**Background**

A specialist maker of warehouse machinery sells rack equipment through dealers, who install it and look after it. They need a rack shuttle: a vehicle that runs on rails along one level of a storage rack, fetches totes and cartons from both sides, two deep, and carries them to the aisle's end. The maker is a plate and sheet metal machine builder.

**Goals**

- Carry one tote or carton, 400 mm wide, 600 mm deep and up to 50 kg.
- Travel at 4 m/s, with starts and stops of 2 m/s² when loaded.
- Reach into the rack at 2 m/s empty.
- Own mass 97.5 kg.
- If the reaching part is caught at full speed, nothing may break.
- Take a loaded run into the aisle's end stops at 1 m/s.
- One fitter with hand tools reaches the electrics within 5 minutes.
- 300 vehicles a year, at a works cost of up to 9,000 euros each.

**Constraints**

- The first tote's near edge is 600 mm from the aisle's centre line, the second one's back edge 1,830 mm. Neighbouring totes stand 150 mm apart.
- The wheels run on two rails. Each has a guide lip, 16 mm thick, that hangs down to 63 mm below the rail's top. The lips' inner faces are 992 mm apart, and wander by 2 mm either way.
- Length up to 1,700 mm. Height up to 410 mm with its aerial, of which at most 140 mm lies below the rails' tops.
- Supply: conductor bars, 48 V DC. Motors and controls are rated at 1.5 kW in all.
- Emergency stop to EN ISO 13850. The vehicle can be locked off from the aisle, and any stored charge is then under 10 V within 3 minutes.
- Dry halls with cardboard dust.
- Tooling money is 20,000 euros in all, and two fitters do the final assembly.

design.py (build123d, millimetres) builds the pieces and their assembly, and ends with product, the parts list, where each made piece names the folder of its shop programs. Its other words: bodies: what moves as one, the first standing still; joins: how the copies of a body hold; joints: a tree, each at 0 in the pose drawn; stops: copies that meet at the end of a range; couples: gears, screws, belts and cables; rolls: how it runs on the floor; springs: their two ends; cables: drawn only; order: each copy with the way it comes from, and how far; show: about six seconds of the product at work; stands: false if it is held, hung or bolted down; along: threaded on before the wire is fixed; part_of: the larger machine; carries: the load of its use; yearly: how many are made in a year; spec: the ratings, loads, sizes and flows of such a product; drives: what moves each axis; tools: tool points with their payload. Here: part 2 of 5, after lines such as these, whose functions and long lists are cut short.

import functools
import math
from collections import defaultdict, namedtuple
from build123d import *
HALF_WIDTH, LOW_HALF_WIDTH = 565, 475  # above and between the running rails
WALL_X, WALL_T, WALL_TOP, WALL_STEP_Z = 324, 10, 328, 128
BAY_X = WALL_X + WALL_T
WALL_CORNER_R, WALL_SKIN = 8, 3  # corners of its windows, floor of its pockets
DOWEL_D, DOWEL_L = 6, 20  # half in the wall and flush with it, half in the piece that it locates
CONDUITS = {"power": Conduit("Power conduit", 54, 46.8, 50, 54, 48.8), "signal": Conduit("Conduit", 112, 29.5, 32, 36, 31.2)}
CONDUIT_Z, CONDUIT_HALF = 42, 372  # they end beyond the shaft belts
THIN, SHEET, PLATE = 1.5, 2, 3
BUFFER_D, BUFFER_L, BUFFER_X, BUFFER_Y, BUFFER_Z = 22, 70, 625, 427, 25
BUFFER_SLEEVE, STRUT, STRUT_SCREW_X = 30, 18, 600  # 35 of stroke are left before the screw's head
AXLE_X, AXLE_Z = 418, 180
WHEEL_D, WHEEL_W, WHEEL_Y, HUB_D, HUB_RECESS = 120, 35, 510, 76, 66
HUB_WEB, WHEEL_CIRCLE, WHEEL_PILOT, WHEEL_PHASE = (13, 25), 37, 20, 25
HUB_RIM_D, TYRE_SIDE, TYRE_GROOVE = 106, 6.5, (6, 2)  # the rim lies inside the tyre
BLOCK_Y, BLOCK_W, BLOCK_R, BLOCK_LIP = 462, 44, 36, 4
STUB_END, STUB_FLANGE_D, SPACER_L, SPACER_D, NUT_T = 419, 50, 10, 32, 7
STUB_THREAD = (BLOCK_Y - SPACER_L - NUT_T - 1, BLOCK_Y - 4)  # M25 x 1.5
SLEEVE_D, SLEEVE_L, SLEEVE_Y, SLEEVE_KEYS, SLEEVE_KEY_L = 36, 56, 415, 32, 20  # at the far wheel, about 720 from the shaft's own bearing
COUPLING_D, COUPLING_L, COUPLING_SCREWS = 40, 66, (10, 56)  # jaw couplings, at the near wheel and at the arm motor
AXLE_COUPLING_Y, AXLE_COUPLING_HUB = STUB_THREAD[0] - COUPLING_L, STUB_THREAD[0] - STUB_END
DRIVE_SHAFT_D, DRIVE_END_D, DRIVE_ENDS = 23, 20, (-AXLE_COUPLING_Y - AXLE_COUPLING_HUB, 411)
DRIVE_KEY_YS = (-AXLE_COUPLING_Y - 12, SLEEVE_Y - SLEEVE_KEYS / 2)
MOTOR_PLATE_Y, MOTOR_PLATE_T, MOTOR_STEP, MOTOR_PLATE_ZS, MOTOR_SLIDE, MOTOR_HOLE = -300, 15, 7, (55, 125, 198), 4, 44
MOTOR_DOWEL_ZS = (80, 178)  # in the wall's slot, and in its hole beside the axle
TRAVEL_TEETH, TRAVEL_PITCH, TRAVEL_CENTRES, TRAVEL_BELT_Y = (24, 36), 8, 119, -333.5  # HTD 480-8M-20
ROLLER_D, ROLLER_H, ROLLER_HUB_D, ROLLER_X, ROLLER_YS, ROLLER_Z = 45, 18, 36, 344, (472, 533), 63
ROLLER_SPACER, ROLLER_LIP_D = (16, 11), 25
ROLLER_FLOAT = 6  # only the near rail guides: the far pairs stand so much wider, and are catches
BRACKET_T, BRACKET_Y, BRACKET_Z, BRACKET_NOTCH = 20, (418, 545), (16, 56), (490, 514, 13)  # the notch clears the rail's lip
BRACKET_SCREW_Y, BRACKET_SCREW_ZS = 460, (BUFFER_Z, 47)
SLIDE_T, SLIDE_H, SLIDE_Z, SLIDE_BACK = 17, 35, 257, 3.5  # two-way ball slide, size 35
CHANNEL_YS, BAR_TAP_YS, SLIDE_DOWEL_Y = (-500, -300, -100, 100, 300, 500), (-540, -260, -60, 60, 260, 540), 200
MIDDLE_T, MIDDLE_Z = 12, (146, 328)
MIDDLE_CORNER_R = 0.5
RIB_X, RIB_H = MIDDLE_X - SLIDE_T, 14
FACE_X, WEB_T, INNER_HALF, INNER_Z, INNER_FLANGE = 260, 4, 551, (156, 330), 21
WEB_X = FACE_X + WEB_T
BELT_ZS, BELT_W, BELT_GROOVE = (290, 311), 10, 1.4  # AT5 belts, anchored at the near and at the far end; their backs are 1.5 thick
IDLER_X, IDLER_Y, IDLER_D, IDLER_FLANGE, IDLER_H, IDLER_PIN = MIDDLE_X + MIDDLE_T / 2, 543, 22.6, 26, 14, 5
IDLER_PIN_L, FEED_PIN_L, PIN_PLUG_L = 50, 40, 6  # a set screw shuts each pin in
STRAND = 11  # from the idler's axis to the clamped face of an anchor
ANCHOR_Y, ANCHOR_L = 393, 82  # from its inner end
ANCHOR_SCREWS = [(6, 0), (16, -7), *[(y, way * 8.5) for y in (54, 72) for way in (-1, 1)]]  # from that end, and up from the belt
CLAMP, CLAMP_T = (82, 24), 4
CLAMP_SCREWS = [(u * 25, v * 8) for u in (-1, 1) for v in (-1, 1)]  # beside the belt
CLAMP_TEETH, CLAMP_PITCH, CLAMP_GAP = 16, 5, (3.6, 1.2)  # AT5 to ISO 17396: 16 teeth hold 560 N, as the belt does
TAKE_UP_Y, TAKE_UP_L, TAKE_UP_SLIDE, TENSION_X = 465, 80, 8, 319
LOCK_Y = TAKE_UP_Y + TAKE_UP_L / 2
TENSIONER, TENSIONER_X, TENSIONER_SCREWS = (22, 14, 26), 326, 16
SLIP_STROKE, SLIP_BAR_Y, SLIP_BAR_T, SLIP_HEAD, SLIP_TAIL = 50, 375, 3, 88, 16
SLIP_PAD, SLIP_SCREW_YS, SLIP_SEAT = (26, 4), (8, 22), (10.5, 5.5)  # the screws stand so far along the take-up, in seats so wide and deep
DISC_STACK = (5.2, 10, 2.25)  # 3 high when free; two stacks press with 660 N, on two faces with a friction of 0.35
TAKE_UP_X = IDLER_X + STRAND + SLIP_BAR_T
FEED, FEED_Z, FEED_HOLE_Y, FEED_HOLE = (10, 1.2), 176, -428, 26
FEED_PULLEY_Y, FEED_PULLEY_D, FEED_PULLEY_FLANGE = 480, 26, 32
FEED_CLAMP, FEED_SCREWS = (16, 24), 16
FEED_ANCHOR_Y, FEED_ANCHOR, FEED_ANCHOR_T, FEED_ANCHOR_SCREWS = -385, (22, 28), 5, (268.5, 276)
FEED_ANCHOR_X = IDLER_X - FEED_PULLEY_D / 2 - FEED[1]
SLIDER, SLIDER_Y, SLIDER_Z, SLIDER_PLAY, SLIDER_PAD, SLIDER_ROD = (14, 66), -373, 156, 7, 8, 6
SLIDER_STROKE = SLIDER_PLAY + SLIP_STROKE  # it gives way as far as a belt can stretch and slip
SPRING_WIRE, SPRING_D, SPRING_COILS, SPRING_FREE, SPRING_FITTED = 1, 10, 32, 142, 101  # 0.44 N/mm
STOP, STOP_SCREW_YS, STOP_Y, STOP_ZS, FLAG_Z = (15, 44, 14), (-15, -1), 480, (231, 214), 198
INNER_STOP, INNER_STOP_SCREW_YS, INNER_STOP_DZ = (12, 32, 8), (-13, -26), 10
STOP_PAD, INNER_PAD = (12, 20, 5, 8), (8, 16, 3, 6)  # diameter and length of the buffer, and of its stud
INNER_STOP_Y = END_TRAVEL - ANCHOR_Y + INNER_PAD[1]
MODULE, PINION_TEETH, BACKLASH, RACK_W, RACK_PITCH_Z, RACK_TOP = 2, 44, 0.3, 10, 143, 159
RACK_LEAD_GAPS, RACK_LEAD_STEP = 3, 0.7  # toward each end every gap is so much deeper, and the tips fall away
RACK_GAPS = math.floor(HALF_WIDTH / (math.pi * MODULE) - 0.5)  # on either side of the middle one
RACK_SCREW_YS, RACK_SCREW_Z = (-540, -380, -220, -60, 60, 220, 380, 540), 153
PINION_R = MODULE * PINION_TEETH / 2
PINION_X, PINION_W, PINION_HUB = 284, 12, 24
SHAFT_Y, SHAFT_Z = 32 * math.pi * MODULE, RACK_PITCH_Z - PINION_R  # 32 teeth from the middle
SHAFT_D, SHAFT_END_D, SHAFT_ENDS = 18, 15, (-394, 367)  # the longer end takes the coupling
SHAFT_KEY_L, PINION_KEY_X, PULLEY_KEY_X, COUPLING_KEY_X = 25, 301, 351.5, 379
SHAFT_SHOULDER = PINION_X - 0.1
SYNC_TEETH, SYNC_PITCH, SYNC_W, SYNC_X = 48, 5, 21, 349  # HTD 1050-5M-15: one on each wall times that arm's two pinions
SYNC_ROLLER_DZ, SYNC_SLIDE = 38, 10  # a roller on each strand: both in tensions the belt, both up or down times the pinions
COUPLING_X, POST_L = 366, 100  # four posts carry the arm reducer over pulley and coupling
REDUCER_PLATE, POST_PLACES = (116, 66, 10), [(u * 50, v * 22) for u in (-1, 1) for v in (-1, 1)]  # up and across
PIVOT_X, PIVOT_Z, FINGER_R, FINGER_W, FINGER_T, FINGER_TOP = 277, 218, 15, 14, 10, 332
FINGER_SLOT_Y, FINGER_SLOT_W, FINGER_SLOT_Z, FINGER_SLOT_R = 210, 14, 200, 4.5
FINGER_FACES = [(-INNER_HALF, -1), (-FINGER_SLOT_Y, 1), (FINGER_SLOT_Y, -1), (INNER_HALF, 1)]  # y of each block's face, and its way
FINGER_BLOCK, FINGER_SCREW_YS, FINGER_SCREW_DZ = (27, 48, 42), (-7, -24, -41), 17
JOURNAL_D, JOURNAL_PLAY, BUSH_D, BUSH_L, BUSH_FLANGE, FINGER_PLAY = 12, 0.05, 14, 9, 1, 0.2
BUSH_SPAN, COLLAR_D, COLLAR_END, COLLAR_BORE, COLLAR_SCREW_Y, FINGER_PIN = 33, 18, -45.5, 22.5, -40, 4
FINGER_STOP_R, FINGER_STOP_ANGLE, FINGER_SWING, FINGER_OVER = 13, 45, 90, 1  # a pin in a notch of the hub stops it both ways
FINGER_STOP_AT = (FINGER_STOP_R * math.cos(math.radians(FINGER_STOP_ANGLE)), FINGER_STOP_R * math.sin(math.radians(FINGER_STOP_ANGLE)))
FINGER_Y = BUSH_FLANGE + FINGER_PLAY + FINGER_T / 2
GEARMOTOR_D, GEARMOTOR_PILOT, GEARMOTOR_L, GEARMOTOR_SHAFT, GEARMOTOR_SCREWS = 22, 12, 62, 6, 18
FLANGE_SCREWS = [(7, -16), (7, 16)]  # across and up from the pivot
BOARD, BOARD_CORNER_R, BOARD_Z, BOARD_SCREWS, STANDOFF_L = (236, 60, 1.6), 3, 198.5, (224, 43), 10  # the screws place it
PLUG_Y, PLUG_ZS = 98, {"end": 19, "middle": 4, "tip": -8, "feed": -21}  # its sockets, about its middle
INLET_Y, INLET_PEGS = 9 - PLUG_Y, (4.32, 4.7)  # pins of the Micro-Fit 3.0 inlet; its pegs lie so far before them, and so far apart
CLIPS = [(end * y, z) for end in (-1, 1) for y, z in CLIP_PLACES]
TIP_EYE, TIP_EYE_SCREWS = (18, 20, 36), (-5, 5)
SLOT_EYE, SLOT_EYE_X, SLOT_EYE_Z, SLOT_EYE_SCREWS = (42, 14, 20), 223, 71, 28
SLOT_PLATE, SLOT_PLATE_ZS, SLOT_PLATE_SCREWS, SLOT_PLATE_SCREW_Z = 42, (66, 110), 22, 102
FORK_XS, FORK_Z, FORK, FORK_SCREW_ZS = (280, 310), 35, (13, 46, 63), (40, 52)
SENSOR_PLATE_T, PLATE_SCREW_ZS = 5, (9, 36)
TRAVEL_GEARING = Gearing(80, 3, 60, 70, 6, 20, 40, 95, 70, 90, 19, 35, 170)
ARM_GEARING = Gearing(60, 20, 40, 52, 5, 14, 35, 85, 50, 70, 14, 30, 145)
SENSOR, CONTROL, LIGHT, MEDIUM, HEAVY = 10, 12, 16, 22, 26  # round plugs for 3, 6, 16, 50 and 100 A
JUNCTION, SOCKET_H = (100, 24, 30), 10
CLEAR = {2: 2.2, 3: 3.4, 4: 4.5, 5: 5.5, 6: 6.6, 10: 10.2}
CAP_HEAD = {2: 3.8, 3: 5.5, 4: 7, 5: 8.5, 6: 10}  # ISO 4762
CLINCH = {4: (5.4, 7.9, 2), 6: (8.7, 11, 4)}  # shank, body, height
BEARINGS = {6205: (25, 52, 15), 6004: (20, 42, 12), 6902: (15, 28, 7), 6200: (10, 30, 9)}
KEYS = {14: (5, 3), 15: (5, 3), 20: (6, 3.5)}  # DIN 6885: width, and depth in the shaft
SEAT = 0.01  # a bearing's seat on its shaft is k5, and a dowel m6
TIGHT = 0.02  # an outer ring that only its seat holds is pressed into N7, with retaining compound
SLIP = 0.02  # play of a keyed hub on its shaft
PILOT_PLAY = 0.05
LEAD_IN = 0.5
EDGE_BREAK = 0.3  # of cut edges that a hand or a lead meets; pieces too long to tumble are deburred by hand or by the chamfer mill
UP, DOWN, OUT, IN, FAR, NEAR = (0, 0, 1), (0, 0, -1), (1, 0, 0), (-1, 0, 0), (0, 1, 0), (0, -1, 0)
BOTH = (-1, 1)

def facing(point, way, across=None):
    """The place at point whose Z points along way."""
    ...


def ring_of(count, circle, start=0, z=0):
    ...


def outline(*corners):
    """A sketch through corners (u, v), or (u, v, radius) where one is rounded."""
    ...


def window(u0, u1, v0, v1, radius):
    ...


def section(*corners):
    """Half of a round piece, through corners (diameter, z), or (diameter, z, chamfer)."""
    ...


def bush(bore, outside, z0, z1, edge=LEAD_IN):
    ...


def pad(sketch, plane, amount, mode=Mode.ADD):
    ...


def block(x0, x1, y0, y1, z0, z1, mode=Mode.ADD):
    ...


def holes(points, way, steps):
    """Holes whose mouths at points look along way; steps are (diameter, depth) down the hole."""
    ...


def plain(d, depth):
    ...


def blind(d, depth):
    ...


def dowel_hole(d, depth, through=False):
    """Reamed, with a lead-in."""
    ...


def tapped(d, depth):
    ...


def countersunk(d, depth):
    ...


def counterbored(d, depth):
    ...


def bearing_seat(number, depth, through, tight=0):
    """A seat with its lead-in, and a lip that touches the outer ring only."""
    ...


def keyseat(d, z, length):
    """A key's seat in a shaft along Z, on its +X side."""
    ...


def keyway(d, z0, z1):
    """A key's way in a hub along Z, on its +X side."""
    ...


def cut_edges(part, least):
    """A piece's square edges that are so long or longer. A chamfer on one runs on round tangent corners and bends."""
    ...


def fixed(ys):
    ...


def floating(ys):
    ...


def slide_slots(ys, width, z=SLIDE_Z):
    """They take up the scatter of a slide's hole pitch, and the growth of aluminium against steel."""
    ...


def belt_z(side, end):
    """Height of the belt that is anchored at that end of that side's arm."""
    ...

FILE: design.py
def make_stub_axle():
    """Heights are distances from the vehicle's middle."""
    seat, end = BEARINGS[6205][0] + SEAT, DRIVE_END_D - SLIP
    shoulder, face = BLOCK_Y + BLOCK_W - BLOCK_LIP, WHEEL_Y + HUB_WEB[0]
    thread = STUB_THREAD[0]
    with BuildPart() as part:
        revolve(section((0, STUB_END), (end, STUB_END, 1), (end, thread), (25, thread, 1), (25, BLOCK_Y - 2), (seat, BLOCK_Y - 1), (seat, shoulder), (SPACER_D - 2, shoulder),
                        (SPACER_D - 2, face - 10), (STUB_FLANGE_D, face - 10, LEAD_IN), (STUB_FLANGE_D, face, LEAD_IN), (WHEEL_PILOT - SLIP, face), (WHEEL_PILOT - SLIP, face + 18, 1), (0, face + 18)), Axis.Z)
        keyseat(DRIVE_END_D, SLEEVE_Y + SLEEVE_KEYS / 2, SLEEVE_KEY_L)
        holes(ring_of(4, WHEEL_CIRCLE, WHEEL_PHASE, face), UP, plain(5, 10))
    return part.part


def make_axle_spacer():
    with BuildPart() as part:
        revolve(bush(BEARINGS[6205][0] + 0.1, SPACER_D, 0, SPACER_L), Axis.Z)
    return part.part


def wheel_rim():
    """Where hub and tyre meet."""
    return [(HUB_D, 0), (HUB_D, TYRE_SIDE, 1), (HUB_RIM_D, TYRE_SIDE, 1), (HUB_RIM_D, WHEEL_W - TYRE_SIDE, 1), (HUB_D, WHEEL_W - TYRE_SIDE, 1), (HUB_D, WHEEL_W)]


def make_wheel_hub():
    back, front = HUB_WEB
    with BuildPart() as part:
        revolve(section((WHEEL_PILOT, back, 1), (HUB_RECESS, back), (HUB_RECESS, 0, LEAD_IN), *wheel_rim(), (HUB_RECESS, WHEEL_W, LEAD_IN),
                        (HUB_RECESS, front), (WHEEL_PILOT, front, LEAD_IN)), Axis.Z)
        holes(ring_of(4, WHEEL_CIRCLE, WHEEL_PHASE, front), UP, plain(CLEAR[5], front - back))
    return part.part


def make_wheel_tyre():
    middle, half, root = WHEEL_W / 2, TYRE_GROOVE[0] / 2, WHEEL_D - 2 * TYRE_GROOVE[1]
    with BuildPart() as part:
        groove = [(WHEEL_D, middle - half), (root, middle - 1), (root, middle + 1), (WHEEL_D, middle + half)]
        revolve(section((WHEEL_D, 0, 1.5), *groove, (WHEEL_D, WHEEL_W, 1.5), *wheel_rim()[::-1]), Axis.Z)
    return part.part


def make_drive_shaft():
    """Joins the two driven wheels; its near end takes the bearing, the pulley and the jaw coupling."""
    end, seat, shoulder = DRIVE_END_D - SLIP, DRIVE_END_D + SEAT, SLEEVE_Y - SLEEVE_L / 2
    (near, far), bearing = DRIVE_ENDS, MOTOR_PLATE_Y - BEARINGS[6004][2]
    with BuildPart() as part:
        revolve(section((0, near), (end, near, 1), (end, bearing), (seat, bearing + 1), (seat, MOTOR_PLATE_Y), (DRIVE_SHAFT_D, MOTOR_PLATE_Y),
                        (DRIVE_SHAFT_D, shoulder), (end, shoulder), (end, far, 1), (0, far)), Axis.Z)
        keyseat(DRIVE_END_D, TRAVEL_BELT_Y - 6, 28)
        for y in DRIVE_KEY_YS:
            keyseat(DRIVE_END_D, y, SLEEVE_KEY_L)
    return part.part


def make_shaft_sleeve():
    """Rigid keyed coupling, which carries the far end of the drive shaft."""
    with BuildPart() as part:
        revolve(bush(DRIVE_END_D, SLEEVE_D, -SLEEVE_L / 2, SLEEVE_L / 2, 1), Axis.Z)
        keyway(DRIVE_END_D, -SLEEVE_L / 2, SLEEVE_L / 2)
        holes([(SLEEVE_D / 2, 0, way * SLEEVE_KEYS / 2) for way in BOTH], OUT, plain(5, SLEEVE_D / 4))
    return part.part


def round_reducer(d):
    """An opening in the motor plate that leaves room for the reducer's slide."""
    with BuildSketch() as slot:
        with Locations((0, -TRAVEL_CENTRES)):
            SlotOverall(d + MOTOR_SLIDE, d, rotation=90)
    return slot.sketch


def reducer_slots():
    return [Pos(x, y) * round_reducer(CLEAR[6]) for x, y, _ in ring_of(4, TRAVEL_GEARING.circle, 45)]


MOTOR_RECESSES = [(TRAVEL_GEARING.frame + 2, MOTOR_STEP), (TRAVEL_GEARING.pilot + 0.1, MOTOR_STEP + 3.2)]  # for its case and its pilot


def make_motor_plate():
    """About the axle, as seen from the belt; the reducer slides in it to tension the belt."""
    back, motor = BAY_X - AXLE_X, -TRAVEL_CENTRES
    with BuildPart() as part:
        with BuildSketch():
            add(outline((back, 42 - AXLE_Z), (back + 14, 42 - AXLE_Z, 8), (-46, motor - 48, 10), (47, motor - 48, 14), (47, motor + 40, 30), (30, 32, 25), (back, 32)))
            add(outline((back + 24, -12, 8), (back + 24, motor + 32, 8), (-30, motor + 56, 8), (20, motor + 56, 8), (16, -32, 8), (-32, -32, 8), (-36, -12, 8)), mode=Mode.SUBTRACT)
        extrude(amount=MOTOR_PLATE_T)
        for d, depth in MOTOR_RECESSES:
            pad(round_reducer(d), Plane.XY, depth, Mode.SUBTRACT)
        for slot in (round_reducer(MOTOR_HOLE), *reducer_slots()):
            pad(slot, Plane.XY, MOTOR_PLATE_T, Mode.SUBTRACT)
        holes([(0, 0, 0)], DOWN, bearing_seat(6004, BEARINGS[6004][2], MOTOR_PLATE_T, TIGHT))
        holes([(back, z - AXLE_Z, MOTOR_PLATE_T / 2) for z in MOTOR_PLATE_ZS], IN, tapped(6, 14.5))
        holes([(back, z - AXLE_Z, MOTOR_PLATE_T / 2) for z in MOTOR_DOWEL_ZS], IN, dowel_hole(DOWEL_D, DOWEL_L / 2))
    return part.part


def roller_bracket(wider):
    """Its wall end is at y = 0, its middle plane at z = 0; it is turned round for the other hand."""
    start, half, (notch_from, notch_to, depth) = BRACKET_Y[0], (BRACKET_Z[1] - BRACKET_Z[0]) / 2, BRACKET_NOTCH
    with BuildPart() as part:
        block(-BRACKET_T / 2, BRACKET_T / 2, 0, BRACKET_Y[1] + wider - start, -half, half)
        block(-BRACKET_T / 2, BRACKET_T / 2, notch_from - start, notch_to + wider - start, half - depth, half, Mode.SUBTRACT)
        holes([(0, y - start, half) for y in (ROLLER_YS[0], ROLLER_YS[1] + wider)], UP, plain(10, 2 * half))
        for y, d in ((BUFFER_Y, CLEAR[6]), (BRACKET_SCREW_Y, 6)):
            holes([(-BRACKET_T / 2, y - start, z - BRACKET_Z[0] - half) for z in BRACKET_SCREW_ZS], IN, plain(d, BRACKET_T))
    return part.part


def make_roller_bracket():
    return roller_bracket(0)


def make_catch_bracket():
    return roller_bracket(ROLLER_FLOAT)


def make_roller_hub():
    outside, width = BEARINGS[6200][1] - TIGHT, BEARINGS[6200][2]
    depth = BRACKET_Z[1] + ROLLER_SPACER[1] + width - ROLLER_Z
    with BuildPart() as part:
        revolve(section((outside, 0, LEAD_IN), (ROLLER_HUB_D, 0), (ROLLER_HUB_D, ROLLER_H), (ROLLER_LIP_D, ROLLER_H, LEAD_IN), (ROLLER_LIP_D, depth), (outside, depth)), Axis.Z)
    return part.part


def make_roller_tyre():
    with BuildPart() as part:
        revolve(section((ROLLER_HUB_D, 0), (ROLLER_D, 0, 1), (ROLLER_D, ROLLER_H, 1), (ROLLER_HUB_D, ROLLER_H)), Axis.Z)
    return part.part


def make_roller_spacer():
    with BuildPart() as part:
        revolve(bush(CLEAR[10], ROLLER_SPACER[0], 0, ROLLER_SPACER[1]), Axis.Z)
    return part.part


# Arm drive

def make_arm_shaft():
    end, seat, lip = SHAFT_END_D - SLIP, SHAFT_END_D + SEAT, WALL_X + BEARINGS[6902][2]
    low, high = ([(SHAFT_D, way * SHAFT_SHOULDER), (seat, way * SHAFT_SHOULDER), (seat, way * (lip - 1)), (end, way * lip), (end, tip, 1), (0, tip)] for way, tip in zip(BOTH, SHAFT_ENDS))
    with BuildPart() as part:
        revolve(section(*low[::-1], *high), Axis.Z)
        for z in (-COUPLING_KEY_X, -PULLEY_KEY_X, -PINION_KEY_X, PINION_KEY_X, PULLEY_KEY_X):
            keyseat(SHAFT_END_D, z, SHAFT_KEY_L)
    return part.part


def make_pinion():
    """Its keyway lies under the middle of a tooth, so that the two on a shaft are in step."""
    pressure = math.radians(20)
    base, root, tip = PINION_R * math.cos(pressure), PINION_R - 1.25 * MODULE, PINION_R + MODULE
    involute = lambda angle: math.tan(angle) - angle
    half = lambda r: (math.pi * MODULE - BACKLASH) / 4 / PINION_R + involute(pressure) - involute(math.acos(base / r))
    at = lambda r, angle: (r * math.cos(angle), r * math.sin(angle))
    step = 2 * math.pi / PINION_TEETH
    with BuildPart() as part:
        with BuildSketch():
            with BuildLine():
                for turn in (k * step for k in range(PINION_TEETH)):
                    for way in BOTH:
                        ThreePointArc(*[at(r, turn + way * half(r)) for r in (root, PINION_R - 0.5, tip)])
                    Line(at(tip, turn - half(tip)), at(tip, turn + half(tip)))
                    Line(at(root, turn + half(root)), at(root, turn + step - half(root)))
            make_face()
        extrude(amount=PINION_W)
        length = WALL_X - PINION_X
        revolve(section((0, PINION_W), (PINION_HUB, PINION_W), (PINION_HUB, length, LEAD_IN), (0, length)), Axis.Z)
        bore = SHAFT_END_D + SEAT + SLIP
        holes([(0, 0, 0)], DOWN, ((bore + 2 * LEAD_IN, 0), (bore, LEAD_IN), (bore, length)))
        keyway(SHAFT_END_D, 0, length)
        holes(ring_of(6, 50, 30), DOWN, plain(20, PINION_W))
    return part.part


def make_reducer_plate():
    """Lies on the posts, and carries the arm reducer on its upper face."""
    length, width, t = REDUCER_PLATE
    with BuildPart() as part:
        with BuildSketch():
            RectangleRounded(length, width, 8)
        extrude(amount=t)
        pilot = ARM_GEARING.pilot + PILOT_PLAY
        holes([(0, 0, t)], UP, ((pilot + 2 * LEAD_IN, 0), (pilot, LEAD_IN), (pilot, t)))
        holes(ring_of(4, ARM_GEARING.circle, 45, t), UP, plain(CLEAR[5], t))
        holes([(u, v, t) for u, v in POST_PLACES], UP, countersunk(6, t))
    return part.part


# Arms. Heights of the long pieces are the vehicle's.

def pin_hole(length):
    """An idler's pin slides into it, and an M6 set screw presses the pin's chamfer into the drill's cone."""
    d, thread = IDLER_PIN + 0.1, PIN_PLUG_L + 2
    return (6, 0), (6, thread), (d, thread), *blind(d, PIN_PLUG_L + length - 0.33)[1:]


def make_middle_plate():
    low, high = MIDDLE_Z
    window_low, window_high = BELT_ZS[0] - IDLER_H / 2 - 0.2, BELT_ZS[1] + IDLER_H / 2 + 0.2
    with BuildPart() as part:
        pad(outline((-HALF_WIDTH, low), (HALF_WIDTH, low), (HALF_WIDTH, high), (-HALF_WIDTH, high)), Plane.YZ, MIDDLE_T)
        for end in BOTH:
            pad(window(end * (IDLER_Y - 18), end * (HALF_WIDTH + 10), window_low, window_high, 3), Plane.YZ, MIDDLE_T, Mode.SUBTRACT)
            for y0, y1, z0, z1 in ((25, 228, 163, 246), (242, 448, 163, 246), (7, 284, 268, 318), (328, 508, 268, 318)):
                pad(window(end * y0, end * y1, z0, z1, WALL_CORNER_R), Plane.YZ, MIDDLE_T, Mode.SUBTRACT)
            pad(window(end * 506, end * (HALF_WIDTH + 20), 162, 238, WALL_CORNER_R), Plane.YZ.offset(MIDDLE_T / 2), MIDDLE_T, Mode.SUBTRACT)
        fillet(ShapeList(cut_edges(part, MIDDLE_T - 1)).filter_by(Axis.X), MIDDLE_CORNER_R)
        pad(window(-494, -460, 163, 216, WALL_CORNER_R), Plane.YZ, MIDDLE_T, Mode.SUBTRACT)  # the other end has the cable pulley here
        pad(window(FEED_PULLEY_Y - 20, FEED_PULLEY_Y + 20, FEED_Z - IDLER_H / 2 - 0.2, FEED_Z + IDLER_H / 2 + 0.2, 3), Plane.YZ, MIDDLE_T, Mode.SUBTRACT)
        holes([(MIDDLE_T, y, SLIDE_Z) for y in fixed(BAR_TAP_YS)], OUT, countersunk(6, MIDDLE_T))
        for width, depth in counterbored(6, MIDDLE_T)[1::2]:
            pad(slide_slots(floating(BAR_TAP_YS), width), Plane.YZ.offset(MIDDLE_T), -depth, Mode.SUBTRACT)
        holes([(MIDDLE_T, y, SLIDE_Z) for y in CHANNEL_YS], OUT, plain(5, MIDDLE_T))
        holes([(MIDDLE_T, y, RACK_SCREW_Z) for y in RACK_SCREW_YS], OUT, countersunk(5, MIDDLE_T))
        holes([(MIDDLE_T, y + way * v, z) for y, z, way in middle_stops() for v in STOP_SCREW_YS], OUT, plain(4, MIDDLE_T))
        inner_stops = [(end * (v - INNER_STOP_Y), inner_stop_z(side, end)) for side in BOTH for end in BOTH for v in INNER_STOP_SCREW_YS]
        holes([(MIDDLE_T, y, z) for y, z in inner_stops], OUT, countersunk(4, MIDDLE_T))  # each arm uses half of them
        holes([(MIDDLE_T / 2, end * IDLER_Y, high) for end in BOTH], UP, pin_hole(IDLER_PIN_L))
        holes([(MIDDLE_T / 2, FEED_PULLEY_Y, low)], DOWN, pin_hole(FEED_PIN_L))
    return part.part


def middle_stops():
    """The two blocks that meet the wall's, and the flag that the centre switch sees."""
    return [(-STOP_Y, STOP_ZS[0], -1), (STOP_Y, STOP_ZS[1], 1), (0, FLAG_Z, 1)]


def inner_stop_z(side, end):
    """The stop that meets that end's belt anchor lies above the upper belt, or below the lower."""
    return belt_z(side, end) + side * end * INNER_STOP_DZ


def rack_relief(gap):
    """How much deeper than the others the gap of that number is cut."""
    return RACK_LEAD_STEP * max(0, abs(gap) - RACK_GAPS + RACK_LEAD_GAPS)


def make_rack():
    """Its pitch line is the Y axis, and its teeth point down. Thinner and shorter ones at each end lead it into a pinion up to 0.9 out of step."""
    pitch, lean = math.pi * MODULE, math.tan(math.radians(20))
    end, ramp = (RACK_GAPS + 0.5) * pitch + 0.7, RACK_LEAD_GAPS * pitch

    def gap(k):
        half = lambda z: (pitch + BACKLASH) / 4 - (z - rack_relief(k)) * lean
        root = 1.25 * MODULE + rack_relief(k)
        return [(k * pitch + way * half(z), z) for way, z in ((-1, -MODULE), (-1, root), (1, root), (1, -MODULE))]

    with BuildPart() as part:
        teeth = [corner for k in range(-RACK_GAPS, RACK_GAPS + 1) for corner in gap(k)]
        pad(outline((-end, -MODULE), *teeth, (end, -MODULE), (end, RACK_TOP - RACK_PITCH_Z), (-end, RACK_TOP - RACK_PITCH_Z)), Plane.YZ, RACK_W)
        for way in BOTH:
            pad(outline((way * (end - ramp), -MODULE), (way * end, -MODULE), (way * end, rack_relief(RACK_GAPS) - MODULE)), Plane.YZ, RACK_W, Mode.SUBTRACT)
        holes([(0, y, RACK_SCREW_Z - RACK_PITCH_Z) for y in RACK_SCREW_YS], IN, plain(5, RACK_W))
    return part.part


def inner_section():
    """The extruded section, across and up: a web, two flanges and the rib for the slide."""
    (low, high), rib = INNER_Z, RIB_X - FACE_X
    return [(0, low, 1), (INNER_FLANGE, low, 1), (INNER_FLANGE, low + WEB_T, 1), (WEB_T, low + WEB_T, 0.5), (WEB_T, SLIDE_Z - RIB_H / 2, 2), (rib, SLIDE_Z - RIB_H / 2, 1),
            (rib, SLIDE_Z + RIB_H / 2, 1), (WEB_T, SLIDE_Z + RIB_H / 2, 2), (WEB_T, high - WEB_T, 2), (INNER_FLANGE, high - WEB_T, 1), (INNER_FLANGE, high, 1), (0, high, 1)]


def inner_plate(side):
    with BuildPart() as part:
        pad(outline(*inner_section()), Plane.XZ.offset(-INNER_HALF), 2 * INNER_HALF)
        for end in BOTH:
            pad(window(end * (FINGER_SLOT_Y - FINGER_SLOT_W), end * FINGER_SLOT_Y, FINGER_SLOT_Z, INNER_Z[1] + 10, FINGER_SLOT_R), Plane.YZ, INNER_FLANGE, Mode.SUBTRACT)
        chamfer(cut_edges(part, 30), EDGE_BREAK)  # its sawn ends and its slots
        fingers = [(y + way * v, PIVOT_Z + u * FINGER_SCREW_DZ) for y, way in FINGER_FACES for v in FINGER_SCREW_YS for u in BOTH]
        anchors = [place for end in BOTH for place in anchor_screws(side, end)]
        holes([(0, y, z) for y, z in fingers + CLIPS], IN, countersunk(4, WEB_T))
        holes([(0, y, z) for y, z in anchors + board_screws()], IN, countersunk(3, WEB_T))
        holes([(RIB_X - FACE_X, y, SLIDE_Z) for y in CHANNEL_YS], OUT, tapped(5, 10.5))
        holes([(WEB_T + 1 + TIP_EYE[0] / 2, end * (INNER_HALF - TIP_EYE[1] / 2 + y), INNER_Z[0]) for end in BOTH for y in TIP_EYE_SCREWS], DOWN, countersunk(3, WEB_T))
        holes([(x - FACE_X, FEED_ANCHOR_Y, INNER_Z[0]) for x in FEED_ANCHOR_SCREWS], DOWN, countersunk(3, WEB_T))
    return part.part


def anchor_screws(side, end):
    return [(end * (ANCHOR_Y + y), belt_z(side, end) + z) for y, z in ANCHOR_SCREWS]


def board_screws():
    return [(u * BOARD_SCREWS[0] / 2, BOARD_Z + v * BOARD_SCREWS[1] / 2) for u in BOTH for v in BOTH]


def make_inner_plate_a():
    return inner_plate(1)


def make_inner_plate_b():
    return inner_plate(-1)

def make_finger_block():
    """About the pivot, with its face on y = 0. Two bushes carry the finger's shaft, whose collar lies in the wide bore."""
    width, length, height = FINGER_BLOCK
    web = WEB_X - PIVOT_X
    with BuildPart() as part:
        block(web, web + width, -length, 0, -height / 2, height / 2)
        holes([(0, -length, 0)], NEAR, ((COLLAR_BORE + 2 * LEAD_IN, 0), (COLLAR_BORE, LEAD_IN), (COLLAR_BORE, length - BUSH_SPAN)))
        holes([(0, 0, 0)], FAR, ((BUSH_D + 2 * LEAD_IN, 0), (BUSH_D, LEAD_IN), (BUSH_D, BUSH_SPAN)))
        holes([(x, -length, z) for x, z in FLANGE_SCREWS], NEAR, tapped(3, 8.5))
        holes([(web + width, COLLAR_SCREW_Y, 0)], OUT, plain(5, 5))  # for the set screw and its key
        holes([(web, y, way * FINGER_SCREW_DZ) for y in FINGER_SCREW_YS for way in BOTH], IN, tapped(4, 10))
        holes([(FINGER_STOP_AT[0], 0, way * FINGER_STOP_AT[1]) for way in BOTH], FAR, dowel_hole(FINGER_PIN, 8))  # the stop pin takes the lower one
    return part.part


def make_finger():
    """About its pivot and its middle plane."""
    top, beside = FINGER_TOP - PIVOT_Z, math.degrees(math.asin(FINGER_PIN / 2 / FINGER_STOP_R)) + FINGER_OVER
    flanks = [math.radians(angle - FINGER_STOP_ANGLE) for angle in (beside, -FINGER_SWING / 2, -FINGER_SWING - beside)]
    with BuildSketch() as notch:
        Polygon((0, 0), *[(2 * FINGER_R * math.cos(a), 2 * FINGER_R * math.sin(a)) for a in flanks[::-1]], align=None)
        Circle(FINGER_STOP_R - FINGER_PIN / 2 - 0.3, mode=Mode.SUBTRACT)
    with BuildPart() as part:
        with BuildSketch(Plane.XZ) as blade:
            Circle(FINGER_R)
            add(outline((-FINGER_R, 0), (FINGER_W - FINGER_R, 0), (FINGER_W - FINGER_R, top, 3), (-FINGER_R, top, 3)))
            fillet(blade.vertices().sort_by_distance((FINGER_W - FINGER_R, FINGER_R, 0))[0], 5.5)
            add(notch.sketch, mode=Mode.SUBTRACT)
        extrude(amount=FINGER_T / 2, both=True)
        holes([(0, FINGER_T / 2, 0)], FAR, plain(JOURNAL_D, FINGER_T))
        holes([(FINGER_R, 0, 0)], OUT, plain(FINGER_PIN, 2 * FINGER_R))
    return part.part


def make_finger_shaft():
    """The block's face is on z = 0. Collar and finger bear on the bushes' flanges, so the motor feels nothing of the tote."""
    d, shoulder, end = JOURNAL_D - JOURNAL_PLAY, -BUSH_SPAN - BUSH_FLANGE - 0.1, FINGER_Y + FINGER_T / 2
    with BuildPart() as part:
        revolve(section((0, COLLAR_END), (COLLAR_D, COLLAR_END, LEAD_IN), (COLLAR_D, shoulder, 0.3), (d, shoulder), (d, end, LEAD_IN), (0, end)), Axis.Z)
        holes([(0, 0, COLLAR_END)], DOWN, ((GEARMOTOR_SHAFT + 2 * LEAD_IN, 0), (GEARMOTOR_SHAFT, LEAD_IN), *blind(GEARMOTOR_SHAFT, 14)[1:]))
        holes([(COLLAR_D / 2, 0, COLLAR_SCREW_Y)], OUT, plain(4, COLLAR_D / 2))
        holes([(JOURNAL_D / 2, 0, FINGER_Y)], OUT, plain(FINGER_PIN, JOURNAL_D))
    return part.part


def make_motor_flange():
    """Carries a finger's motor behind its block; x and y are across and up from the pivot."""
    width, _, height = FINGER_BLOCK
    web = WEB_X - PIVOT_X
    with BuildPart() as part:
        pad(window(web + 0.5, web + width, -height / 2, height / 2, 2), Plane.XY, PLATE)
        holes([(0, 0, 0)], DOWN, plain(GEARMOTOR_PILOT + 0.3, PLATE))
        holes(ring_of(2, GEARMOTOR_SCREWS, 90), DOWN, plain(CLEAR[2], PLATE))
        holes([(x, y, 0) for x, y in FLANGE_SCREWS], DOWN, plain(CLEAR[3], PLATE))
    return part.part


def clamp_screws():
    """On a bed along Y with its face on x = 0; the belt's back is squeezed in a groove between them."""
    return [(0, CLAMP[0] / 2 + y, z) for y, z in CLAMP_SCREWS]


def make_belt_anchor():
    """On the inner plate's web; its inner end meets the stage's stop. It is turned over for the other end."""
    back = WEB_X - IDLER_X + STRAND
    with BuildPart() as part:
        block(back, 0, 0, ANCHOR_L, -CLAMP[1] / 2, CLAMP[1] / 2)
        block(-BELT_GROOVE, 0, 0, ANCHOR_L, -BELT_W / 2 - 0.1, BELT_W / 2 + 0.1, Mode.SUBTRACT)
        holes(clamp_screws(), OUT, tapped(3, 7.5))
        holes([(back, y, z) for y, z in sorted({(y, way * z) for y, z in ANCHOR_SCREWS for way in BOTH})], IN, tapped(3, 7.5))
    return part.part


def make_belt_take_up():
    """Drawn along the wall by the tensioner's bolt. The slip bar lies on its face, and the disc springs in its back."""
    depth = WALL_X - TAKE_UP_X
    with BuildPart() as part:
        block(0, depth, 0, TAKE_UP_L, -CLAMP[1] / 2, CLAMP[1] / 2)
        holes([(depth, y, 0) for y in SLIP_SCREW_YS], OUT, (*plain(*SLIP_SEAT), (CLEAR[5], SLIP_SEAT[1]), (CLEAR[5], depth)))
        holes([(depth, LOCK_Y - TAKE_UP_Y, 0)], OUT, plain(4, depth))
        holes([(TENSION_X - TAKE_UP_X, TAKE_UP_L, 0)], FAR, tapped(4, 18))
    return part.part


def make_slip_bar():
    """Its head holds a belt's wall end. Its slotted tail is pinched between take-up and slip pad, and stays captive when it is drawn out."""
    tail, (first, last) = TAKE_UP_Y - SLIP_BAR_Y, SLIP_SCREW_YS
    half = [(0, CLAMP[1] / 2), (SLIP_HEAD, CLAMP[1] / 2, 1.5), (SLIP_HEAD, SLIP_TAIL / 2, 1.5), (tail + TAKE_UP_L, SLIP_TAIL / 2, 3)]
    with BuildPart() as part:
        with BuildSketch(Plane.YZ):
            add(outline(*half, *[(y, -z, *r) for y, z, *r in half[::-1]]))
            with Locations((tail + (first + last + SLIP_STROKE) / 2, 0)):
                SlotCenterToCenter(last - first + SLIP_STROKE, CLEAR[5], mode=Mode.SUBTRACT)
        extrude(amount=SLIP_BAR_T)
        pad(window(-BELT_W, SLIP_HEAD - 1, -BELT_W / 2 - 0.1, BELT_W / 2 + 0.1, 4.5), Plane.YZ, BELT_GROOVE, Mode.SUBTRACT)
        holes(clamp_screws(), IN, plain(3, SLIP_BAR_T))
    return part.part


def make_slip_pad():
    """Two sprung screws draw it onto the slip bar's tail."""
    (length, t), middle = SLIP_PAD, sum(SLIP_SCREW_YS) / 2
    with BuildPart() as part:
        block(-t, 0, middle - length / 2, middle + length / 2, -SLIP_TAIL / 2, SLIP_TAIL / 2)
        holes([(0, y, 0) for y in SLIP_SCREW_YS], OUT, plain(5, t))
    return part.part


def make_belt_clamp():
    """The belt's teeth lie in its gaps."""
    with BuildPart() as part:
        with BuildSketch():
            Rectangle(*CLAMP)
        extrude(amount=CLAMP_T)
        with BuildSketch():
            with GridLocations(CLAMP_PITCH, 0, CLAMP_TEETH, 1):
                Rectangle(CLAMP_GAP[0], CLAMP[1])
        extrude(amount=CLAMP_GAP[1], mode=Mode.SUBTRACT)
        holes([(u, v, CLAMP_T) for u, v in CLAMP_SCREWS], UP, countersunk(3, CLAMP_T))
    return part.part


def make_cable_clamp():
    """Its groove squeezes the flat cable, 1.3 thick when free."""
    length, height = FEED_CLAMP
    with BuildPart() as part:
        block(-length / 2, length / 2, -height / 2, height / 2, 0, CLAMP_T)
        block(-length / 2, length / 2, -FEED[0] / 2 - 0.1, FEED[0] / 2 + 0.1, 0, FEED[1], Mode.SUBTRACT)
        holes([(0, way * FEED_SCREWS / 2, CLAMP_T) for way in BOTH], UP, countersunk(3, CLAMP_T))
    return part.part


def make_cable_block():
    """Slides on its rod, which is the Y axis, with its back along the wall. The spring lies in its pocket, and the flat cable is clamped on its pad."""
    half, end = SLIDER[0] / 2, SLIDER[1] / 2
    face, y, z = half - SLIDER_PAD, FEED_CLAMP[0] / 2 - end, FEED_Z - SLIDER_Z
    pocket = SPRING_D + 0.5
    with BuildPart() as part:
        block(-half, half, -end, end, -half, half)
        block(face, half, -end, FEED_CLAMP[0] - end, half, z + FEED_CLAMP[1] / 2)
        holes([(0, end, 0)], FAR, (*plain(pocket, SPRING_FITTED - SLIDER_STROKE), (SLIDER_ROD + 0.2, SPRING_FITTED - SLIDER_STROKE), (SLIDER_ROD + 0.2, 2 * end)))
        holes([(face, y, z + way * FEED_SCREWS / 2) for way in BOTH], IN, plain(3, SLIDER_PAD))
    return part.part


def make_feed_spring():
    with BuildPart() as part:
        with BuildSketch():
            Circle(SPRING_D / 2)
            Circle(SPRING_D / 2 - SPRING_WIRE, mode=Mode.SUBTRACT)
        extrude(amount=SPRING_FITTED)
    return part.part


def make_cable_anchor():
    """Stands on the inner plate's lower flange, with its face on x = 0."""
    (width, height), t, length = FEED_ANCHOR, FEED_ANCHOR_T, FEED_CLAMP[0]
    with BuildPart() as part:
        pad(outline((0, 0), (0, height), (-t, height), (-t, t), (-width, t), (-width, 0)), Plane.XZ.offset(-length / 2), length)
        holes([(x - FEED_ANCHOR_X, 0, 0) for x in FEED_ANCHOR_SCREWS], DOWN, plain(3, t))
        holes([(0, 0, FEED_Z - INNER_Z[0] - WEB_T + way * FEED_SCREWS / 2) for way in BOTH], OUT, plain(3, t))
    return part.part


def make_tensioner():
    """Sits in the wall's end, with its face on y = 0."""
    width, depth, height = TENSIONER
    with BuildPart() as part:
        block(-width / 2, width / 2, -depth, 0, -height / 2, height / 2)
        holes([(WALL_X + WALL_T / 2 - TENSIONER_X, 0, way * TENSIONER_SCREWS / 2) for way in BOTH], FAR, countersunk(4, depth))
        holes([(TENSION_X - TENSIONER_X, 0, 0)], FAR, plain(CLEAR[4], depth))
    return part.part


def make_stop_block():
    """Its nose, toward +Y, takes a buffer or a rod; its tail is the face that strikes."""
    depth, length, height = STOP
    with BuildPart() as part:
        block(0, depth, -length / 2, length / 2, -height / 2, height / 2)
        holes([(depth, y, 0) for y in STOP_SCREW_YS], OUT, counterbored(4, depth))
        holes([(depth / 2, length / 2, 0)], FAR, tapped(STOP_PAD[2], 11))
    return part.part


def make_inner_stop():
    """On the middle plate, with its nose on y = 0."""
    depth, length, height = INNER_STOP
    with BuildPart() as part:
        block(-depth, 0, -length, 0, -height / 2, height / 2)
        holes([(0, y, 0) for y in INNER_STOP_SCREW_YS], OUT, plain(4, depth))
        holes([(-depth / 2, 0, 0)], FAR, tapped(INNER_PAD[2], 7))
    return part.part


def make_idler_spacer():
    with BuildPart() as part:
        revolve(bush(IDLER_PIN + 0.1, 8, 0, BELT_ZS[1] - BELT_ZS[0], 0.3), Axis.Z)
    return part.part


def make_sensor_plate():
    """On the wall's lower end, for the fork barriers or the collector; x and y are the vehicle's x and z."""
    low, high, x = FORK_Z - 2, FORK_SCREW_ZS[1] + 6, WALL_X + WALL_T / 2
    with BuildPart() as part:
        pad(outline((FORK_XS[0] - 7, low, 2), (WALL_X - 3, low, 3), (WALL_X - 3, 2, 2), (BAY_X - 0.5, 2, 2), (BAY_X - 0.5, high, 2), (FORK_XS[0] - 7, high, 2)), Plane.XY, SENSOR_PLATE_T)
        holes([(x, z, 0) for z in PLATE_SCREW_ZS], DOWN, plain(CLEAR[4], SENSOR_PLATE_T))
        holes([(u, v, 0) for u in FORK_XS for v in FORK_SCREW_ZS], DOWN, plain(CLEAR[3], SENSOR_PLATE_T))
    return part.part


def make_sensor_bracket():
    """Hangs the slot sensor under the near cross member; y is the vehicle's z."""
    with BuildPart() as part:
        pad(window(-SLOT_PLATE / 2, SLOT_PLATE / 2, *SLOT_PLATE_ZS, 3), Plane.XY, PLATE)
        holes([(way * SLOT_PLATE_SCREWS / 2, SLOT_PLATE_SCREW_Z, 0) for way in BOTH], DOWN, plain(CLEAR[4], PLATE))
        holes([(way * SLOT_EYE_SCREWS / 2, SLOT_EYE_Z, 0) for way in BOTH], DOWN, plain(3, PLATE))
        pad(window(-3, 3, 0, SLOT_EYE_Z + 4, 2), Plane.XY, PLATE, Mode.SUBTRACT)  # its lead is laid in from below
    return part.part


def make_finger_board():
    with BuildPart() as part:
        with BuildSketch():
            RectangleRounded(*BOARD[:2], BOARD_CORNER_R)
            with GridLocations(*BOARD_SCREWS, 2, 2):
                Circle(1.6, mode=Mode.SUBTRACT)
            with Locations(*[(INLET_Y - INLET_PEGS[0], PLUG_ZS["feed"] + way * INLET_PEGS[1] / 2) for way in BOTH]):
                Circle(1.5, mode=Mode.SUBTRACT)
        extrude(amount=BOARD[2])
    return part.part


# Bought: fasteners and bearings

def shank(d, length):
    return (0, -length), (d, -length, 0.12 * d)


def hex_socket(across, top, depth):
    with BuildSketch() as hexagon:
        RegularPolygon(across / 2, 6, major_radius=False)
    pad(hexagon.sketch, Plane.XY.offset(top - depth), depth, Mode.SUBTRACT)


def make_cap_screw(d, length, head=None, height=None):
    head, height = head or CAP_HEAD[d], height or d
    with BuildPart() as part:
        revolve(section(*shank(d, length), (d, 0), (head, 0), (head, height, 0.08 * d), (0, height)), Axis.Z)
        hex_socket(0.8 * d, height, 0.55 * height)
    return part.part


def make_countersunk_screw(d, length):
    with BuildPart() as part:
        revolve(section(*shank(d, length), (d, -0.62 * d), (2.24 * d, 0), (0, 0)), Axis.Z)
        hex_socket(0.63 * d, 0, 0.44 * d)
    return part.part


def make_button_screw(d, length, collar=0):
    head, base = 1.9 * d if d < 6 else 10.5, 1.2 if collar else 0
    rim = [(collar, 0), (collar, base), (head, base)] if collar else [(head, 0), (head, 0.08 * d)]
    with BuildPart() as part:
        revolve(section(*shank(d, length), (d, 0), *rim, (0.9 * head, base + 0.22 * d), (0.7 * head, base + 0.42 * d), (0.45 * head, base + 0.55 * d), (0, base + 0.55 * d)), Axis.Z)
        hex_socket(0.6 * d, base + 0.55 * d, 0.35 * d)
    return part.part


def make_set_screw(d, length):
    with BuildPart() as part:
        revolve(section(*shank(d, length), (d, 0), (0, 0)), Axis.Z)
        hex_socket(d / 2, 0, 0.39 * length)
    return part.part


def make_dowel(d, length, puller=0):
    """With a puller it has that thread in its outer end."""
    with BuildPart() as part:
        revolve(section((0, 0), (d, 0, 0.1 * d), (d, length, 0.1 * d), (0, length)), Axis.Z)
        if puller:
            holes([(0, 0, length)], UP, blind(puller, 2 * puller))
    return part.part


def make_washer(bore, outside, thickness):
    with BuildPart() as part:
        revolve(section((bore, 0), (outside, 0), (outside, thickness), (bore, thickness)), Axis.Z)
    return part.part


def make_disc_stack():
    return make_washer(*DISC_STACK)


def make_spring_pin(d, length):
    """As it sits in its hole; free, it is 0.5 thicker."""
    with BuildPart() as part:
        revolve(section((0.6 * d, 0), (d, 0, LEAD_IN), (d, length, LEAD_IN), (0.6 * d, length)), Axis.Z)
        block(0, d, -0.2, 0.2, 0, length, Mode.SUBTRACT)
    return part.part


def make_insert_nut(d, across, height, top):
    with BuildPart() as part:
        add(make_hex_nut(d, across, height))
        revolve(section((d, height), (across - 1, height), (across - 1, top, 0.1 * d), (d, top)), Axis.Z)
    return part.part


def make_shoulder_screw():
    """Its shoulder ends on z = 0."""
    length = SLIDER[1] + SLIDER_PLAY + SLIDER_STROKE
    with BuildPart() as part:
        revolve(section(*shank(5, 9.5), (5, 0), (SLIDER_ROD, 0), (SLIDER_ROD, length), (10, length), (10, length + 4.5, LEAD_IN), (0, length + 4.5)), Axis.Z)
        hex_socket(3, length + 4.5, 2.5)
    return part.part


def make_post():
    """Its stud points down from z = 0."""
    with BuildPart() as part:
        with BuildSketch():
            RegularPolygon(5, 6, major_radius=False)
        extrude(amount=POST_L)
        revolve(section(*shank(6, 9), (6, 0), (0, 0)), Axis.Z)
        holes([(0, 0, POST_L)], UP, plain(6, 14))
    return part.part


def key_in(d, z, length):
    with BuildSketch() as slot:
        SlotOverall(length, KEYS[d][0], rotation=90)
    x = d / 2 - KEYS[d][1]
    pad(slot.sketch, Plane.YZ.offset(x).shift_origin((x, 0, z)), KEYS[d][0])


def make_key(d, length):
    """About its shaft's axis."""
    with BuildPart() as part:
        key_in(d, 0, length)
    return part.part


def make_clinch_nut(d):
    neck, body, height = CLINCH[d]
    with BuildPart() as part:
        revolve(section((d, -0.9), (neck, -0.9), (neck, 0), (body, 0), (body, height), (d, height)), Axis.Z)
    return part.part


def make_hex_nut(d, across, height):
    with BuildPart() as part:
        with BuildSketch():
            RegularPolygon(across / 2, 6, major_radius=False)
            Circle(d / 2, mode=Mode.SUBTRACT)
        extrude(amount=height)
    return part.part


def make_lock_nut():
    with BuildPart() as part:
        revolve(section((25, 0), (32, 0), (38, 2), (38, NUT_T), (25, NUT_T)), Axis.Z)
        with PolarLocations(19, 4):
            Box(4, 5, 2 * NUT_T, mode=Mode.SUBTRACT)
    return part.part


def make_inner_ring(number):
    bore, outside, width = BEARINGS[number]
    with BuildPart() as part:
        revolve(section((bore, 0, LEAD_IN), (bore + 0.32 * (outside - bore), 0), (bore + 0.32 * (outside - bore), width), (bore, width, LEAD_IN)), Axis.Z)
    return part.part


def make_outer_ring(number):
    bore, outside, width = BEARINGS[number]
    inside, seal = bore + 0.32 * (outside - bore), outside - 0.23 * (outside - bore)
    with BuildPart() as part:
        revolve(section((inside, 0.3), (seal, 0.3), (seal, 0), (outside, 0, LEAD_IN), (outside, width, LEAD_IN), (seal, width), (seal, width - 0.3), (inside, width - 0.3)), Axis.Z)
    return part.part


# Bought: drives

def pulley_d(teeth, pitch):
    """Outside diameter of an HTD pulley."""
    return teeth * pitch / math.pi - {5: 1.14, 8: 1.37}[pitch]


def make_pulley(teeth, pitch, width, bore, screw, screw_z, hubs=(), flanges=True):
    """About its middle, with keyway and set screw toward +X. Hubs are (diameter, z of the end); the one toward -Z stops on a bearing's inner ring."""
    d = pulley_d(teeth, pitch)
    with BuildPart() as part:
        with BuildSketch():
            Circle(d / 2)
            with PolarLocations(d / 2 - 0.1 * pitch, teeth):
                Circle(0.32 * pitch, mode=Mode.SUBTRACT)
        extrude(amount=width / 2, both=True)
        for hub, end in hubs:
            revolve(section((0, 0), (hub, 0), (hub, end, LEAD_IN), (0, end)), Axis.Z)
        for way in BOTH * flanges:
            revolve(section((0, way * (width / 2 - 2)), (d + 5, way * (width / 2 - 2)), (d + 5, way * width / 2), (0, way * width / 2)), Axis.Z)
        Cylinder(bore / 2, 4 * width, mode=Mode.SUBTRACT)
        keyway(bore, -2 * width, 2 * width)
        holes([(d, 0, screw_z)], OUT, plain(screw, d))
    return part.part


def make_axle_pulley():
    bearing = MOTOR_PLATE_Y - BEARINGS[6004][2]
    return make_pulley(TRAVEL_TEETH[1], TRAVEL_PITCH, 26, DRIVE_END_D, 5, 16.5, [(44, 22), (30, TRAVEL_BELT_Y - bearing)], flanges=False)


def make_shaft_pulley():
    return make_pulley(SYNC_TEETH, SYNC_PITCH, SYNC_W, SHAFT_END_D, 4, 0, [(32, COUPLING_X - SYNC_X), (23, WALL_X + BEARINGS[6902][2] - SYNC_X)])


def make_belt(teeth, pitch, centres, width):
    """Its back, round a pulley at the origin and one at centres along X."""
    with BuildPart() as part:
        with BuildSketch():
            for rise, mode in ((0.33 * pitch, Mode.ADD), (0.02, Mode.SUBTRACT)):
                a, b = (pulley_d(count, pitch) / 2 + rise for count in teeth)
                lean = math.asin((a - b) / centres)
                u, v = math.sin(lean), math.cos(lean)
                with BuildLine():
                    ThreePointArc((a * u, a * v), (-a, 0), (a * u, -a * v))
                    Line((a * u, -a * v), (centres + b * u, -b * v))
                    ThreePointArc((centres + b * u, -b * v), (centres + b, 0), (centres + b * u, b * v))
                    Line((centres + b * u, b * v), (a * u, a * v))
                make_face(mode=mode)
        extrude(amount=width / 2, both=True)
    return part.part


def make_shaft_belt():
    """Its back, round the pulleys at +-X, with each strand pressed in by its roller."""
    back = 0.33 * SYNC_PITCH
    with BuildPart() as part:
        with BuildSketch():
            for rise, mode in ((back, Mode.ADD), (0.02, Mode.SUBTRACT)):
                a, b = pulley_d(SYNC_TEETH, SYNC_PITCH) / 2 + rise, ROLLER_D / 2 + 0.02 + back - rise
                lean = math.asin((a + b) / math.hypot(SHAFT_Y, SYNC_ROLLER_DZ)) - math.atan(SYNC_ROLLER_DZ / SHAFT_Y)
                u, v = math.sin(lean), math.cos(lean)
                pulley = lambda end, way: (end * (SHAFT_Y - a * u), way * a * v)
                roller = lambda end, way: (end * b * u, way * (SYNC_ROLLER_DZ - b * v))
                with BuildLine():
                    for one in BOTH:
                        ThreePointArc(pulley(one, -1), (one * (SHAFT_Y + a), 0), pulley(one, 1))
                        ThreePointArc(roller(-1, one), (0, one * (SYNC_ROLLER_DZ - b)), roller(1, one))
                        for way in BOTH:
                            Line(pulley(one, way), roller(one, way))
                make_face(mode=mode)
        extrude(amount=7.5, both=True)
    return part.part


def sockets(points, way, d):
    """Keyed round sockets, standing on points."""
    for point in points:
        with Locations(facing(point, way)):
            Cylinder(d / 2, SOCKET_H, align=(Align.CENTER, Align.CENTER, Align.MIN))
            with Locations((d / 2, 0, SOCKET_H / 2)):
                Box(1.5, 2, SOCKET_H)


def make_reducer(gearing):
    """Its output face is on z = 0, and the motor toward -Z."""
    g = gearing
    with BuildPart() as part:
        revolve(section((0, -g.length), (g.frame, -g.length), (g.frame, 0, 1), (g.pilot, 0), (g.pilot, 3, LEAD_IN), (0, 3)), Axis.Z)
        pad(window(-g.frame / 2, g.frame / 2, -g.frame / 2, g.frame / 2, 5), Plane.XY.offset(-g.length), 25)
        room = [(g.shaft + 0.1, 3), (g.shaft + 0.1, -16), (g.pilot - 6, -16), (g.pilot - 6, -g.length + 8), (g.motor_shaft + 8, -g.length + 8), (g.motor_shaft + 8, -g.length + 4)]
        revolve(section((0, 3), *room, (g.motor_pilot + 0.05, -g.length + 4), (g.motor_pilot + 0.05, -g.length), (0, -g.length)), Axis.Z, mode=Mode.SUBTRACT)
        holes(ring_of(4, g.circle, 45), UP, plain(g.screw, 12))
        holes(ring_of(4, g.motor_circle, 45, -g.length), DOWN, plain(5, 12))
    return part.part


def make_reducer_output(gearing):
    g = gearing
    with BuildPart() as part:
        revolve(section((0, -36), (g.pilot - 7, -36), (g.pilot - 7, -16.1), (g.shaft - SLIP, -16.1), (g.shaft - SLIP, g.shaft_l, 1), (0, g.shaft_l)), Axis.Z)
        key_in(g.shaft, g.shaft_l - 14, 24)
    return part.part


def make_reducer_input(gearing):
    """The sun wheel's shaft, with the hub that clamps the motor's shaft."""
    g = gearing
    with BuildPart() as part:
        foot, floor_z = -g.length + 8.1, -g.length + g.motor_shaft_l + 1
        revolve(section((g.motor_shaft, foot, LEAD_IN), (g.pilot - 6.1, foot), (g.pilot - 6.1, floor_z + 4), (14, floor_z + 4), (14, -36.1), (0, -36.1), (0, floor_z), (g.motor_shaft, floor_z)), Axis.Z)
    return part.part


def motor_sockets(gearing):
    """Power and brake, then the encoder."""
    return [(gearing.frame / 2, 0, -gearing.motor_l + z) for z in (50, 16)]


def make_servo(gearing):
    g, half = gearing, gearing.frame / 2
    with BuildPart() as part:
        with BuildSketch(Plane.XY.offset(-g.motor_l)):
            Rectangle(g.frame, g.frame)
            with Locations(*[p[:2] for p in ring_of(4, g.motor_circle + 6, 45)]):
                Circle(9, mode=Mode.SUBTRACT)
        extrude(amount=g.motor_l - 8)
        pad(window(-half, half, -half, half, 5), Plane.XY.offset(-8), 8)
        revolve(section((0, 0), (g.motor_pilot, 0), (g.motor_pilot, 3, LEAD_IN), (0, 3)), Axis.Z)
        revolve(section((0, 3), (g.motor_shaft + 0.1, 3), (g.motor_shaft + 0.1, -18), (half + 1, -18), (half + 1, 40 - g.motor_l), (0, 40 - g.motor_l)), Axis.Z, mode=Mode.SUBTRACT)
        holes(ring_of(4, g.motor_circle, 45), UP, plain(CLEAR[5], 8))
        for point, d in zip(motor_sockets(g), (MEDIUM if g is TRAVEL_GEARING else LIGHT, CONTROL)):
            sockets([point], OUT, d)
    return part.part


def make_servo_rotor(gearing):
    g = gearing
    with BuildPart() as part:
        revolve(section((0, 40.1 - g.motor_l), (g.frame / 2, 40.1 - g.motor_l), (g.frame / 2, -18.1), (g.motor_shaft, -18.1), (g.motor_shaft, g.motor_shaft_l, 1), (0, g.motor_shaft_l)), Axis.Z)
    return part.part


def make_jaw_coupling(bores, depths):
    """Two keyed hubs, whose shafts reach so deep, and the elastic spider between them."""
    half, (first, second), (low, high) = COUPLING_L / 2, bores, (depths[0], COUPLING_L - depths[1])
    with BuildPart() as part:
        revolve(section((first, 0, LEAD_IN), (COUPLING_D, 0, 1), (COUPLING_D, half - 6), (COUPLING_D - 3, half - 6), (COUPLING_D - 3, half + 6), (COUPLING_D, half + 6),
                        (COUPLING_D, COUPLING_L, 1), (second, COUPLING_L, LEAD_IN), (second, high), (0, high), (0, low), (first, low)), Axis.Z)
        keyway(first, 0, low)
        keyway(second, high, COUPLING_L)
        holes([(COUPLING_D / 2, 0, z) for z in COUPLING_SCREWS], OUT, plain(5, COUPLING_D / 2 - 5))
    return part.part


def make_arm_coupling():
    return make_jaw_coupling((SHAFT_END_D, ARM_GEARING.shaft), (-SHAFT_ENDS[0] - COUPLING_X + 0.5, 25))


def make_axle_coupling():
    return make_jaw_coupling((DRIVE_END_D, DRIVE_END_D), (AXLE_COUPLING_HUB, AXLE_COUPLING_HUB))


def make_slide_channel():
    half = [(0, SLIDE_H / 2, 1.5), (15, SLIDE_H / 2), (15, 12.5), (13, 12.5), (11.5, 9), (10, 12.5), (SLIDE_BACK, 12.5)]
    with BuildPart() as part:
        pad(outline(*half, *[(x, -z, *r) for x, z, *r in half[::-1]]), Plane.XZ.offset(-HALF_WIDTH), 2 * HALF_WIDTH)
        holes([(SLIDE_BACK, y, 0) for y in fixed(CHANNEL_YS)], OUT, countersunk(5, SLIDE_BACK))
        pad(slide_slots(floating(CHANNEL_YS), CLEAR[5], 0), Plane.YZ, SLIDE_BACK, Mode.SUBTRACT)
    return part.part


def make_slide_bar():
    half = [(6, 10.5, 1), (10.8, 10.5), (11.5, 8.87), (12.2, 10.5), (SLIDE_T, 10.5, 1)]
    with BuildPart() as part:
        pad(outline(*half, *[(x, -z, *r) for x, z, *r in half[::-1]]), Plane.XZ.offset(-HALF_WIDTH), 2 * HALF_WIDTH)
        holes([(SLIDE_T, y, 0) for y in CHANNEL_YS], OUT, plain(12, SLIDE_T))
        holes([(SLIDE_T, y, 0) for y in BAR_TAP_YS], OUT, plain(6, SLIDE_T))
        holes([(SLIDE_T, end * SLIDE_DOWEL_Y, 0) for end in BOTH], OUT, dowel_hole(DOWEL_D, SLIDE_T, through=True))
    return part.part


def make_idler(d, rim):
    half = IDLER_H / 2 - 0.5
    with BuildPart() as part:
        revolve(section((8, -half), (rim, -half), (rim, 1 - half), (d, 1 - half), (d, half - 1), (rim, half - 1), (rim, half), (8, half)), Axis.Z)
    return part.part


def make_idler_sleeve():
    with BuildPart() as part:
        revolve(bush(IDLER_PIN + 0.02, 8, -IDLER_H / 2, IDLER_H / 2, 0.3), Axis.Z)
    return part.part


def make_flanged_bush():
    with BuildPart() as part:
        revolve(section((JOURNAL_D, 1 - BUSH_L), (BUSH_D, 1 - BUSH_L, 0.3), (BUSH_D, 0), (20, 0), (20, BUSH_FLANGE), (JOURNAL_D, BUSH_FLANGE, 0.3)), Axis.Z)
    return part.part


def make_gearmotor():
    with BuildPart() as part:
        revolve(section((0, -GEARMOTOR_L), (GEARMOTOR_D, -GEARMOTOR_L, 1), (GEARMOTOR_D, 0, LEAD_IN), (GEARMOTOR_PILOT, 0), (GEARMOTOR_PILOT, 1.5),
                        (GEARMOTOR_SHAFT + 0.04, 1.5), (GEARMOTOR_SHAFT + 0.04, -8), (14, -8), (14, -12), (0, -12)), Axis.Z)
        holes(ring_of(2, GEARMOTOR_SCREWS, 90), UP, plain(2, 5))
        sockets([(0, 0, -GEARMOTOR_L)], DOWN, 8)
    return part.part


def make_gearmotor_shaft():
    d = GEARMOTOR_SHAFT - SLIP
    with BuildPart() as part:
        revolve(section((0, -11.9), (13.8, -11.9), (13.8, -8.1), (d, -8.1), (d, 17, LEAD_IN), (0, 17)), Axis.Z)
        block(GEARMOTOR_SHAFT / 2 - 0.5, d, -d, d, 6, 17, Mode.SUBTRACT)
    return part.part


# Bought: fittings, sensors and electrical units

def make_buffer():
    with BuildPart() as part:
        revolve(section((CLEAR[5], 0), (BUFFER_D, 0), (BUFFER_D, BUFFER_L, 2), (9, BUFFER_L), (9, BUFFER_SLEEVE), (CLEAR[5], BUFFER_SLEEVE)), Axis.Z)
    return part.part


def make_stop_pad(d, length, stud, stud_l):
    with BuildPart() as part:
        revolve(section(*shank(stud, stud_l), (stud, 0), (d, 0), (d, length, LEAD_IN), (0, length)), Axis.Z)
    return part.part


def make_conduit(name):
    with BuildPart() as part:
        revolve(bush(CONDUITS[name].bore, CONDUITS[name].d, -CONDUIT_HALF, CONDUIT_HALF, 0.3), Axis.Z)
    return part.part
